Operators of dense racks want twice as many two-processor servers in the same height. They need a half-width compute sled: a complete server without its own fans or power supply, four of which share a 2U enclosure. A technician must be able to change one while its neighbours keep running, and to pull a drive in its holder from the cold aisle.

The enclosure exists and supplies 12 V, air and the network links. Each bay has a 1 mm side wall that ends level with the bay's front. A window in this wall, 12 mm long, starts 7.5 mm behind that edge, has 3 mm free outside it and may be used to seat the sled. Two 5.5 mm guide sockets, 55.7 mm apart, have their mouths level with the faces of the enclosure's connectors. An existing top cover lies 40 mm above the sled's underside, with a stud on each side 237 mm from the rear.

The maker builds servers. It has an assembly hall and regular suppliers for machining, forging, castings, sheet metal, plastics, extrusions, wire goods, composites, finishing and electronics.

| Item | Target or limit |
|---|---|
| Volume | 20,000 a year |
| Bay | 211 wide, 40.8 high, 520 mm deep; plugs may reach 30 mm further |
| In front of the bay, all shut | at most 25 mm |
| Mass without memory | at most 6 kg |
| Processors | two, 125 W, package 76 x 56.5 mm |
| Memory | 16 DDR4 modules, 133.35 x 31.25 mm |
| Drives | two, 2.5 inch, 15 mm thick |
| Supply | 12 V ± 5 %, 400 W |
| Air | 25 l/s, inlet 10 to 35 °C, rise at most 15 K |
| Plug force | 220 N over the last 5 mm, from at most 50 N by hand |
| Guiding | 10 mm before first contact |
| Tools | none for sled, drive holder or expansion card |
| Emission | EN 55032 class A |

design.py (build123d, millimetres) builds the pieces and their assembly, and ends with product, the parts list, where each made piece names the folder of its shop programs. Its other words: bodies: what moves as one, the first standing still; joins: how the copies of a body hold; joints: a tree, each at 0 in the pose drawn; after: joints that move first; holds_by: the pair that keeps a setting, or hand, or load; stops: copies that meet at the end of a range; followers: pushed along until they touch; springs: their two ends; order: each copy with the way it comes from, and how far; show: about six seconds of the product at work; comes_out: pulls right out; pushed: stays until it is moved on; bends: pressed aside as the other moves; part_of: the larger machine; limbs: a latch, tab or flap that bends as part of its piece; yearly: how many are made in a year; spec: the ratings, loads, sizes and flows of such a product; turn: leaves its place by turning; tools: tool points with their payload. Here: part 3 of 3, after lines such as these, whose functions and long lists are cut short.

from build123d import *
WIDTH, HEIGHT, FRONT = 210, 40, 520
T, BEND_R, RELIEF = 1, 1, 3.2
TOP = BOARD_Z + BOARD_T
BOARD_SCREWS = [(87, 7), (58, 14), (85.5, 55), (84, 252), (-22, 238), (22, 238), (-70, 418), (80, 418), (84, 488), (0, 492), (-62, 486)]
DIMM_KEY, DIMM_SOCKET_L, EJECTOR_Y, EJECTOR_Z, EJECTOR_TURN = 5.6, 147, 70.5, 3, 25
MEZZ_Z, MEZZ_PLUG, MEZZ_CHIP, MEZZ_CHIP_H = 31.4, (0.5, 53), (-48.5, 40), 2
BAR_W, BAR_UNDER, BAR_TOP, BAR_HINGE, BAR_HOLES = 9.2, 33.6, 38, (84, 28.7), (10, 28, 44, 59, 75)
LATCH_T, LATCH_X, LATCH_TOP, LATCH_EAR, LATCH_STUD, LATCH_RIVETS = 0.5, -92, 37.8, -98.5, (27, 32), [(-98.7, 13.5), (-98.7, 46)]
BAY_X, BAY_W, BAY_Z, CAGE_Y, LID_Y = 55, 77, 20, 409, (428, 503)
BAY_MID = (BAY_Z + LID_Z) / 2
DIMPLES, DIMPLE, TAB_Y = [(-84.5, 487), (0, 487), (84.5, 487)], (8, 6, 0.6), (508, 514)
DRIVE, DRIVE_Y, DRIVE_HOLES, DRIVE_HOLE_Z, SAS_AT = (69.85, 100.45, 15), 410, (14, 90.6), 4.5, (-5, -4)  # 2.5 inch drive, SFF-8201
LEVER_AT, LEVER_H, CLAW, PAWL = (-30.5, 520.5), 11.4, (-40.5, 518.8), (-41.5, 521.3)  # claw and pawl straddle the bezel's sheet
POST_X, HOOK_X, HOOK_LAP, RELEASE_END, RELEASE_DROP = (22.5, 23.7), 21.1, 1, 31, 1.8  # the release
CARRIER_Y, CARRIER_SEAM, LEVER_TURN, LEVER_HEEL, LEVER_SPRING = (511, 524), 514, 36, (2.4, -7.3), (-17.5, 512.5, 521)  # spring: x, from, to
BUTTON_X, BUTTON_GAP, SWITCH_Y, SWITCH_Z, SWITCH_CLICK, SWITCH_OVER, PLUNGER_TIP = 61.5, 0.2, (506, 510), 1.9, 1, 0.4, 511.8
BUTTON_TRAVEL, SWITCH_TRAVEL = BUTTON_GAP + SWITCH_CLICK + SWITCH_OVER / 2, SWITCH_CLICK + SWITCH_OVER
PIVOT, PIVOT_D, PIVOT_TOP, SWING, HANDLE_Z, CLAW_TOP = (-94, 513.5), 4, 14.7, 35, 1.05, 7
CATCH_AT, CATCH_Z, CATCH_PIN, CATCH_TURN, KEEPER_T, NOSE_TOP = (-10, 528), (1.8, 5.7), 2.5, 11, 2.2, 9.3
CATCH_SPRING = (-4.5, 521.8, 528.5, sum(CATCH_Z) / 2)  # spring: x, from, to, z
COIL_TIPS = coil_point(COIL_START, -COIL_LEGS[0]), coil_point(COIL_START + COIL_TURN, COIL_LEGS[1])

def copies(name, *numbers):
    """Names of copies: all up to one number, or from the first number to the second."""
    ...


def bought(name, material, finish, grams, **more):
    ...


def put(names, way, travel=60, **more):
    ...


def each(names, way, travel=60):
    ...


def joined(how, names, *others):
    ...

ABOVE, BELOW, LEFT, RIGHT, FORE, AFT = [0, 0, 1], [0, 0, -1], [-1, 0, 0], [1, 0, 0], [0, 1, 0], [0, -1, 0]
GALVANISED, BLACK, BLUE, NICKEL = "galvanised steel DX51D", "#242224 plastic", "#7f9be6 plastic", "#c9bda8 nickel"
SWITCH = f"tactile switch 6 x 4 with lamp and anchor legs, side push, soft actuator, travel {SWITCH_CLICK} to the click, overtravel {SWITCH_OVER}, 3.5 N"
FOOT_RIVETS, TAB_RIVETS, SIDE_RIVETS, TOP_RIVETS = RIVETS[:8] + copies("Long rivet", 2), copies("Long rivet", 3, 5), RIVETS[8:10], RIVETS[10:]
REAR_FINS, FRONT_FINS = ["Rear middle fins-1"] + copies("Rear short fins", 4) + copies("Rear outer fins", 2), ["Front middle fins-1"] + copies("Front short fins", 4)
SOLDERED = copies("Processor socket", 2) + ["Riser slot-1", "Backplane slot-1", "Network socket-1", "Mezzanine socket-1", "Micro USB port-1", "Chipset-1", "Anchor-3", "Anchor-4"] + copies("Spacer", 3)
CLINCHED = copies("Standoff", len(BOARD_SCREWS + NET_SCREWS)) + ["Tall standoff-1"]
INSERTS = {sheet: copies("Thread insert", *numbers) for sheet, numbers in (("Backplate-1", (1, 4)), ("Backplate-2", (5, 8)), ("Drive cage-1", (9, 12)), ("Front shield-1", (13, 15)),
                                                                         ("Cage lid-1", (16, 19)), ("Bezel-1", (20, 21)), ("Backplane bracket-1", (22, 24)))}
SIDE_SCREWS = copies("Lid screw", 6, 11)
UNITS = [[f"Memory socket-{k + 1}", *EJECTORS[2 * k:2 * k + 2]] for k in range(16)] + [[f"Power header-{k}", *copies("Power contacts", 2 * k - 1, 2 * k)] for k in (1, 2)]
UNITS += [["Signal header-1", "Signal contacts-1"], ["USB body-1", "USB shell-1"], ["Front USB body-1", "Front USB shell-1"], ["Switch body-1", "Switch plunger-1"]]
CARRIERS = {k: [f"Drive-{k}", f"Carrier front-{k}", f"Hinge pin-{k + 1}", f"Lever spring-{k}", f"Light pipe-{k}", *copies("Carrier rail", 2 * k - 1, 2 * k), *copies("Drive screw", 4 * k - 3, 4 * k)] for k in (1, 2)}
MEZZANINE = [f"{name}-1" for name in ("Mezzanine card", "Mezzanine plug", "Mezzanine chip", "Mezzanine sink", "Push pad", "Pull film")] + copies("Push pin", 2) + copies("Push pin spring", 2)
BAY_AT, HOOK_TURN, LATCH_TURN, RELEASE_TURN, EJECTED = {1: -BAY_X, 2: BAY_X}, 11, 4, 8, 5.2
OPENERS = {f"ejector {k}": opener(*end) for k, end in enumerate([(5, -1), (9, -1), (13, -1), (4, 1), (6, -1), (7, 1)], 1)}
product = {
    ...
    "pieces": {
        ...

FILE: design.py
        "Mezzanine chip": bought("PCIe retimer BGA 27 x 27, 6 W", "epoxy", BLACK, 4),
        "Drive socket": bought("SAS drive receptacle, 29 contacts, SFF-8482", "LCP", BLACK, 2.5),
        "Drive": bought("2.5 inch SATA drive, 15 mm, 7 W", "aluminium A380", "aluminium", 200,
                        threads=[{"male": False, "d": 3, "pitch": 0.5, "from": [side * DRIVE[0] / 2, y, -DRIVE_HOLE_Z], "to": [side * 31, y, -DRIVE_HOLE_Z]} for side in (-1, 1) for y in DRIVE_HOLES]),

        "Switch body": bought(SWITCH, "PA6", BLACK, 0.2), "Switch plunger": bought(SWITCH, "acetal (POM)", BLACK, 0.02),
    },
    "bodies": {"frame": ["Tray-1"], "handle": ["Handle-1", "Catch pin-1"], "catch": ["Catch-1"], "bar": ["Card bar-1"], "button": ["Power button-1"], "plunger": ["Switch plunger-1"],
               **{f"carrier {k}": CARRIERS[k] for k in CARRIERS}, **{f"lever {k}": [f"Carrier lever-{k}"] for k in CARRIERS},
               "mezzanine": MEZZANINE, **{name: [copy] for name, (copy, at, axis) in OPENERS.items()}},

    "joins": [
        *joined("press", CLINCHED + ["Latch stud-1"], "Tray-1"), *joined("press", copies("Stud", 4), "Backplate-1", "Backplate-2"),
        *[join for sheet, inserts in INSERTS.items() for join in joined("press", inserts, sheet)], *joined("glue", copies("Board foot", 5), "System board-1"),
        *joined("press", copies("Guide post", 4), "Bolster-1", "Bolster-2"), ["Lamp pipe-1", "Lower panel-1", "press"], *joined("snap", copies("Nut ring", 4), *copies("Sink nut", 4)),
        *joined("glue", copies("Backplate film", 2), *copies("Backplate", 2)), *joined("glue", copies("Bolster film", 2), *copies("Bolster", 2)),
        *[[front, rail, how] for rail, front, how in joined("stake", copies("Carrier rail", 4), *copies("Carrier front", 2))],
        *joined("glue", copies("Light pipe", 2), "Carrier rail-1", "Carrier rail-3"),
        *joined("solder", SOLDERED + [unit[0] for unit in UNITS] + ["USB shell-1"], "System board-1"),
        *joined("solder", REAR_FINS, "Rear sink base-1"), *joined("solder", FRONT_FINS, "Front sink base-1"),
        *joined("solder", ["Network plug-1", "Network chip-1", "Anchor-1", "Anchor-2"], "Network card-1"),
        *joined("solder", ["Mezzanine plug-1", "Mezzanine chip-1"], "Mezzanine card-1"), *joined("solder", copies("Drive socket", 2), "Backplane-1"),
        *joined("glue", ["Push pad-1", "Pull film-1"], "Mezzanine card-1"), *joined("glue", copies("Finger strip", 2), "Drive cage-1"),
        ["Insulator-1", "Tray-1", "glue"], ["Gasket-1", "Cage lid-1", "glue"], ["Touch pad-1", "Card latch-1", "glue"],
        *joined("snap", copies("Black ejector", 8), *copies("Memory blank", 4)), ["Riser cover-1", "Riser slot-1", "press"],  # the slot's contact springs grip the blade
        *joined("snap", copies("Sink clip", 4), "Rear sink base-1", "Front sink base-1"), *joined("snap", copies("Push pin", 2), "Mezzanine card-1"),
        # The wire clips press the chip sinks down, and their ends are hooked under the anchors
        *joined("rests", copies("Chip sink", 2), "Network chip-1", "Chipset-1"), *joined("snap", copies("Anchor", 4), "Wire clip-1", "Wire clip-2"),
        *joined("press", copies("Hinge pin", 3), "Card support-1", "Carrier front-1", "Carrier front-2"), ["Catch pin-1", "Handle-1", "press"],
        ["Air shroud-1", "System board-1", "rests"],
    ],

    "joints": [
        {"name": "catch", "type": "hinge", "on": "handle", "moves": "catch", "at": [*CATCH_AT, 4], "axis": BELOW, "range": [0, CATCH_TURN]},
        {"name": "handle", "type": "hinge", "on": "frame", "moves": "handle", "at": [*PIVOT, 4], "axis": ABOVE, "range": [0, SWING], "after": {"catch": CATCH_TURN}, "holds_by": ["Catch-1", "Lower panel-1"]},
        {"name": "bar", "type": "hinge", "on": "frame", "moves": "bar", "at": [0, *BAR_HINGE], "axis": LEFT, "range": [0, 100], "after": {"hook": HOOK_TURN}, "holds_by": ["Card bar-1", "Card support-1"]},
        {"name": "card", "type": "slide", "on": "frame", "moves": "mezzanine", "at": [*MEZZ_PLUG, MEZZ_Z], "axis": ABOVE, "range": [0, 30], "comes_out": True,
         "after": {"hook": HOOK_TURN, "bar": 100, "card latch": LATCH_TURN}, "holds_by": "hand"},  # once lifted; at home its plug, the latch and the bar hold it
        {"name": "power", "type": "slide", "on": "frame", "moves": "button", "at": [BUTTON_X, FRONT, 5], "axis": AFT, "range": [0, BUTTON_TRAVEL]},
        {"name": "switch", "type": "slide", "on": "frame", "moves": "plunger", "at": [BUTTON_X, SWITCH_Y[1], TOP + SWITCH_Z], "axis": AFT, "range": [0, SWITCH_TRAVEL]},
        *[{"name": name, "type": "hinge", "on": "frame", "moves": name, "at": at, "axis": axis, "range": [0, EJECTOR_TURN]} for name, (copy, at, axis) in OPENERS.items()],
        *[{"name": f"lever {k}", "type": "hinge", "on": f"carrier {k}", "moves": f"lever {k}", "at": [x + LEVER_AT[0], LEVER_AT[1], BAY_MID], "axis": ABOVE, "range": [0, LEVER_TURN],
           "after": {f"release {k}": RELEASE_TURN}, "holds_by": [f"Carrier lever-{k}", f"Carrier front-{k}"]} for k, x in BAY_AT.items()],
        *[{"name": f"drive {k}", "type": "slide", "on": "frame", "moves": f"carrier {k}", "at": [x, FRONT, BAY_MID], "axis": FORE, "range": [0, 110], "comes_out": True,
           "after": {f"release {k}": RELEASE_TURN, f"lever {k}": LEVER_TURN}} for k, x in BAY_AT.items()],
    ],
    "limbs": [
        {"name": "card latch", "of": "Card latch-1", "box": [[-100, 5, 4], [-87, 60, 39]], "at": [LATCH_X, 37, 4], "axis": AFT, "range": [0, LATCH_TURN], "with": ["Touch pad-1"]},
        {"name": "hook", "of": "Card bar-1", "box": [[-6, -4, 18], [6, 3, 33.4]], "at": [0, 3, 32.4], "axis": RIGHT, "range": [0, HOOK_TURN]},
        *[{"name": f"release {k}", "of": f"Carrier front-{k}", "box": [[HOOK_X - 0.2, 512.6, -4.3], [31.5, 525, 4.3]], "at": [x + sum(POST_X) / 2, 512.6, BAY_MID], "axis": BELOW, "range": [0, RELEASE_TURN]} for k, x in BAY_AT.items()],
    ],
    "followers": [{"joint": "switch", "between": ["Switch plunger-1", "Power button-1"], "toward": -1},
                  *[{"joint": f"drive {k}", "between": [f"Carrier lever-{k}", "Bezel-1"], "pushed": True} for k in CARRIERS]],
    "stops": [{"joint": "handle", "at": 0, "between": ["Handle-1", "Lower panel-1"]}, {"joint": "handle", "at": SWING, "between": ["Handle-1", "Stop screw-1"]},
              {"joint": "catch", "at": 0, "between": ["Catch-1", "Handle-1"]}, {"joint": "power", "at": BUTTON_TRAVEL, "between": ["Power button-1", "Front shield-1"]},
              *[{"joint": f"lever {k}", "at": LEVER_TURN, "between": [f"Carrier lever-{k}", f"Carrier front-{k}"]} for k in CARRIERS]],
    "springs": [{"copy": "Catch spring-1", "from": ["handle", [CATCH_SPRING[0], CATCH_SPRING[1], CATCH_SPRING[3]]], "to": ["catch", [CATCH_SPRING[0], *CATCH_SPRING[2:]]]},
                {"copy": "Handle spring-1", "from": ["frame", list(COIL_TIPS[1])], "to": ["handle", list(COIL_TIPS[0])]},
                *[{"copy": f"Lever spring-{k}", "from": [f"carrier {k}", [x + LEVER_SPRING[0], LEVER_SPRING[1], BAY_MID]], "to": [f"lever {k}", [x + LEVER_SPRING[0], LEVER_SPRING[2], BAY_MID]]}
                  for k, x in BAY_AT.items()]],
    "bends": [[f"Finger strip-{k}", f"Drive-{k}"] for k in CARRIERS],
    "order": [
        put("Tray-1", ABOVE), put(CLINCHED, BELOW), put("Latch stud-1", RIGHT), put("Insulator-1", ABOVE),
        put(["Right rear bracket-1", "Right front bracket-1", "Left rear bracket-1", "Left front bracket-1", "Stiffener-1", "Card latch-1"], ABOVE), put(copies("Cover guide", 2), ABOVE),
        *[{"put": [f"Washer-{k}"], "path": [[0, 0, 30], [side * 20, 0, 0]]} for k, side in ((1, -1), (2, 1))],
        put(FOOT_RIVETS + copies("Latch rivet", 2), BELOW), put(SIDE_RIVETS, LEFT), put("Touch pad-1", ABOVE), put("Battery holder-1", ABOVE), put("Blue screw-1", ABOVE),
        {"group": "shield", "steps": each(["Front shield-1", INSERTS["Front shield-1"]], ABOVE)}, put("@shield", ABOVE),
        {"group": "panel", "steps": [put("Lower panel-1", FORE), put("Power button-1", AFT), put("Lamp pipe-1", FORE)]}, put("@panel", FORE), put(TAB_RIVETS, BELOW),
        {"group": "sprung handle", "steps": each(["Handle-1", "Handle spring-1"], ABOVE)}, put("@sprung handle", FORE), put(["Pivot screw-1", "Stop screw-1"], BELOW),
        {"group": "sprung catch", "steps": [put("Catch-1", ABOVE), put("Catch spring-1", AFT)]}, put("@sprung catch", BELOW), put("Catch pin-1", BELOW),
        {"group": "support", "steps": [put("Card support-1", ABOVE), put("Card bar-1", ABOVE), put("Hinge pin-1", LEFT)]},
        {"group": "board", "steps": [
            put("System board-1", ABOVE), put(SOLDERED, ABOVE), *each(UNITS, ABOVE), put("Chip sink-2", ABOVE), put("Wire clip-2", ABOVE),
            put(copies("Guide pin", 2), ABOVE), put(copies("Screw M3x8", 2), BELOW), put("@support", ABOVE), put(copies("Tapping screw", 4), BELOW),
            *[step for k in (1, 2) for step in (
                {"group": f"plate {k}", "steps": [put(f"Backplate-{k}", ABOVE), put(copies("Stud", 2 * k - 1, 2 * k) + INSERTS[f"Backplate-{k}"], BELOW), put(f"Backplate film-{k}", ABOVE)]},
                {"group": f"bolster {k}", "steps": [put(f"Bolster-{k}", ABOVE), *each([copies("Guide post", 2 * k - 1, 2 * k), f"Bolster film-{k}"], BELOW)]},
                put(f"@plate {k}", BELOW), put(f"@bolster {k}", ABOVE))],
            put(copies("Sink clip", 4), ABOVE), put(copies("Clip screw", 4) + copies("Screw M3x5", 4), ABOVE), put(copies("Board foot", 5), BELOW)]},
        {"put": ["@board"], "path": [[0, -5, 0], [0, 0, 60]]}, put(copies("Board screw", len(BOARD_SCREWS)), ABOVE),  # lowered, then slid forward into the shield's windows
        {"group": "drive board", "steps": [put("Backplane-1", FORE), put(copies("Drive socket", 2), FORE)]},
        {"group": "backplane", "steps": each(["Backplane bracket-1", INSERTS["Backplane bracket-1"], "@drive board", copies("Screw M3x5", 5, 7)], FORE)},
        *[{"group": group, "steps": [put(sheet, ABOVE), put(INSERTS[sheet][::2], LEFT), put(INSERTS[sheet][1::2], RIGHT)]} for group, sheet in (("lid", "Cage lid-1"), ("bezel", "Bezel-1"))],
        {"group": "cage", "steps": [*each(["Drive cage-1", INSERTS["Drive cage-1"], copies("Finger strip", 2)], ABOVE), {"put": ["@lid"], "path": [[0, 0, 3], [0, 100, 0]]},
                                    *each([TOP_RIVETS + copies("Lid screw", 2), "Gasket-1"], ABOVE), put("@backplane", AFT), put(copies("Lid screw", 3, 4), ABOVE)]},
        put("@cage", ABOVE), put("Lid screw-5", ABOVE), put("@bezel", ABOVE), put(SIDE_SCREWS[::2], LEFT), put(SIDE_SCREWS[1::2], RIGHT), put(copies("Processor", 2), ABOVE),
        *[step for k, (name, fins) in enumerate((("Rear", REAR_FINS), ("Front", FRONT_FINS)), 1) for step in (
            {"group": f"sink {k}", "steps": [*each([f"{name} sink base-1", *fins, copies("Sink spring", 2 * k - 1, 2 * k), copies("Sink nut", 2 * k - 1, 2 * k)], ABOVE),
                                             put(copies("Nut ring", 2 * k - 1, 2 * k), BELOW)]}, put(f"@sink {k}", ABOVE))],
        put(copies("Memory blank", 4) + ["Riser cover-1"], ABOVE), put("Air shroud-1", ABOVE), put("Slot cover-1", ABOVE),
        {"group": "network", "steps": [put("Network plug-1", BELOW), *each(["Network card-1", "Network chip-1", copies("Anchor", 2), "Chip sink-1", "Wire clip-1"], ABOVE)]},
        {"put": ["@network"], "path": [[0, 0, 6], [0, -100, 0]]}, put(copies("Card screw", 3), ABOVE),
        {"group": "mezzanine", "steps": [put("Mezzanine plug-1", BELOW), *each(["Mezzanine card-1", ["Mezzanine chip-1", "Push pad-1", "Pull film-1"], "Mezzanine sink-1", copies("Push pin spring", 2), copies("Push pin", 2)], ABOVE)]},
        put("@mezzanine", ABOVE, 30, aside={"Card bar-1": [0, 0, 50]}),  # the bar stands open meanwhile
        *[step for k, x in BAY_AT.items() for step in (
            {"group": f"carrier {k}", "steps": [put(f"Carrier rail-{2 * k - 1}", ABOVE), put(f"Carrier front-{k}", LEFT, 5), put(f"Carrier rail-{2 * k}", LEFT), put(f"Light pipe-{k}", RIGHT),
                                                put(f"Drive-{k}", ABOVE), put(copies("Drive screw", 4 * k - 3, 4 * k - 2), RIGHT), put(copies("Drive screw", 4 * k - 1, 4 * k), LEFT)]},
            put(f"@carrier {k}", FORE, 120), put(f"Lever spring-{k}", FORE),
            {"put": [f"Carrier lever-{k}"], "turn": {"at": [x - BAY_W / 2, FRONT - T / 2, BAY_MID], "axis": ABOVE, "angle": 12}, "path": [[2.2, 0, 0], [0, 40, 0]]}, put(f"Hinge pin-{k + 1}", ABOVE))],
    ],
    "show": [{"move": {"catch": CATCH_TURN, "hook": HOOK_TURN, "card latch": LATCH_TURN, "release 2": RELEASE_TURN}, "seconds": 0.4},
             {"move": {"handle": SWING, "bar": 100, "lever 2": LEVER_TURN, "drive 2": EJECTED, **dict.fromkeys(OPENERS, EJECTOR_TURN)}, "seconds": 1.2},
             {"move": {"drive 2": 70, "card": 30}, "seconds": 1}, {"move": {"drive 2": EJECTED, "card": 0}, "seconds": 1},
             {"move": {"handle": 0, "bar": 0, "lever 2": 0, "drive 2": 0, **dict.fromkeys(OPENERS, 0)}, "seconds": 1.2},
             {"move": {"catch": 0, "hook": 0, "card latch": 0, "release 2": 0}, "seconds": 0.3},
             {"move": {"power": BUTTON_TRAVEL}, "seconds": 0.2}, {"move": {"power": 0}, "seconds": 0.2}, {"light": True, "seconds": 0.8}],
    "spec": {"size": [WIDTH, None, HEIGHT + DIMPLE[2]],  # what slides in the bay, without the handle's claw and the soft gasket
             "volts": 12, "watts": 400, "mates": [["Drive-1", "drive 2.5"]],
             "swap": {"pull": FORE, "grip": "Handle-1", "release": "catch", "tools": False}, "air": {"in": FORE, "watts": 400, "rise": 15, "m_s": 3},
             "amps": dict.fromkeys(copies("Power contacts", 4), 17.5)},
}
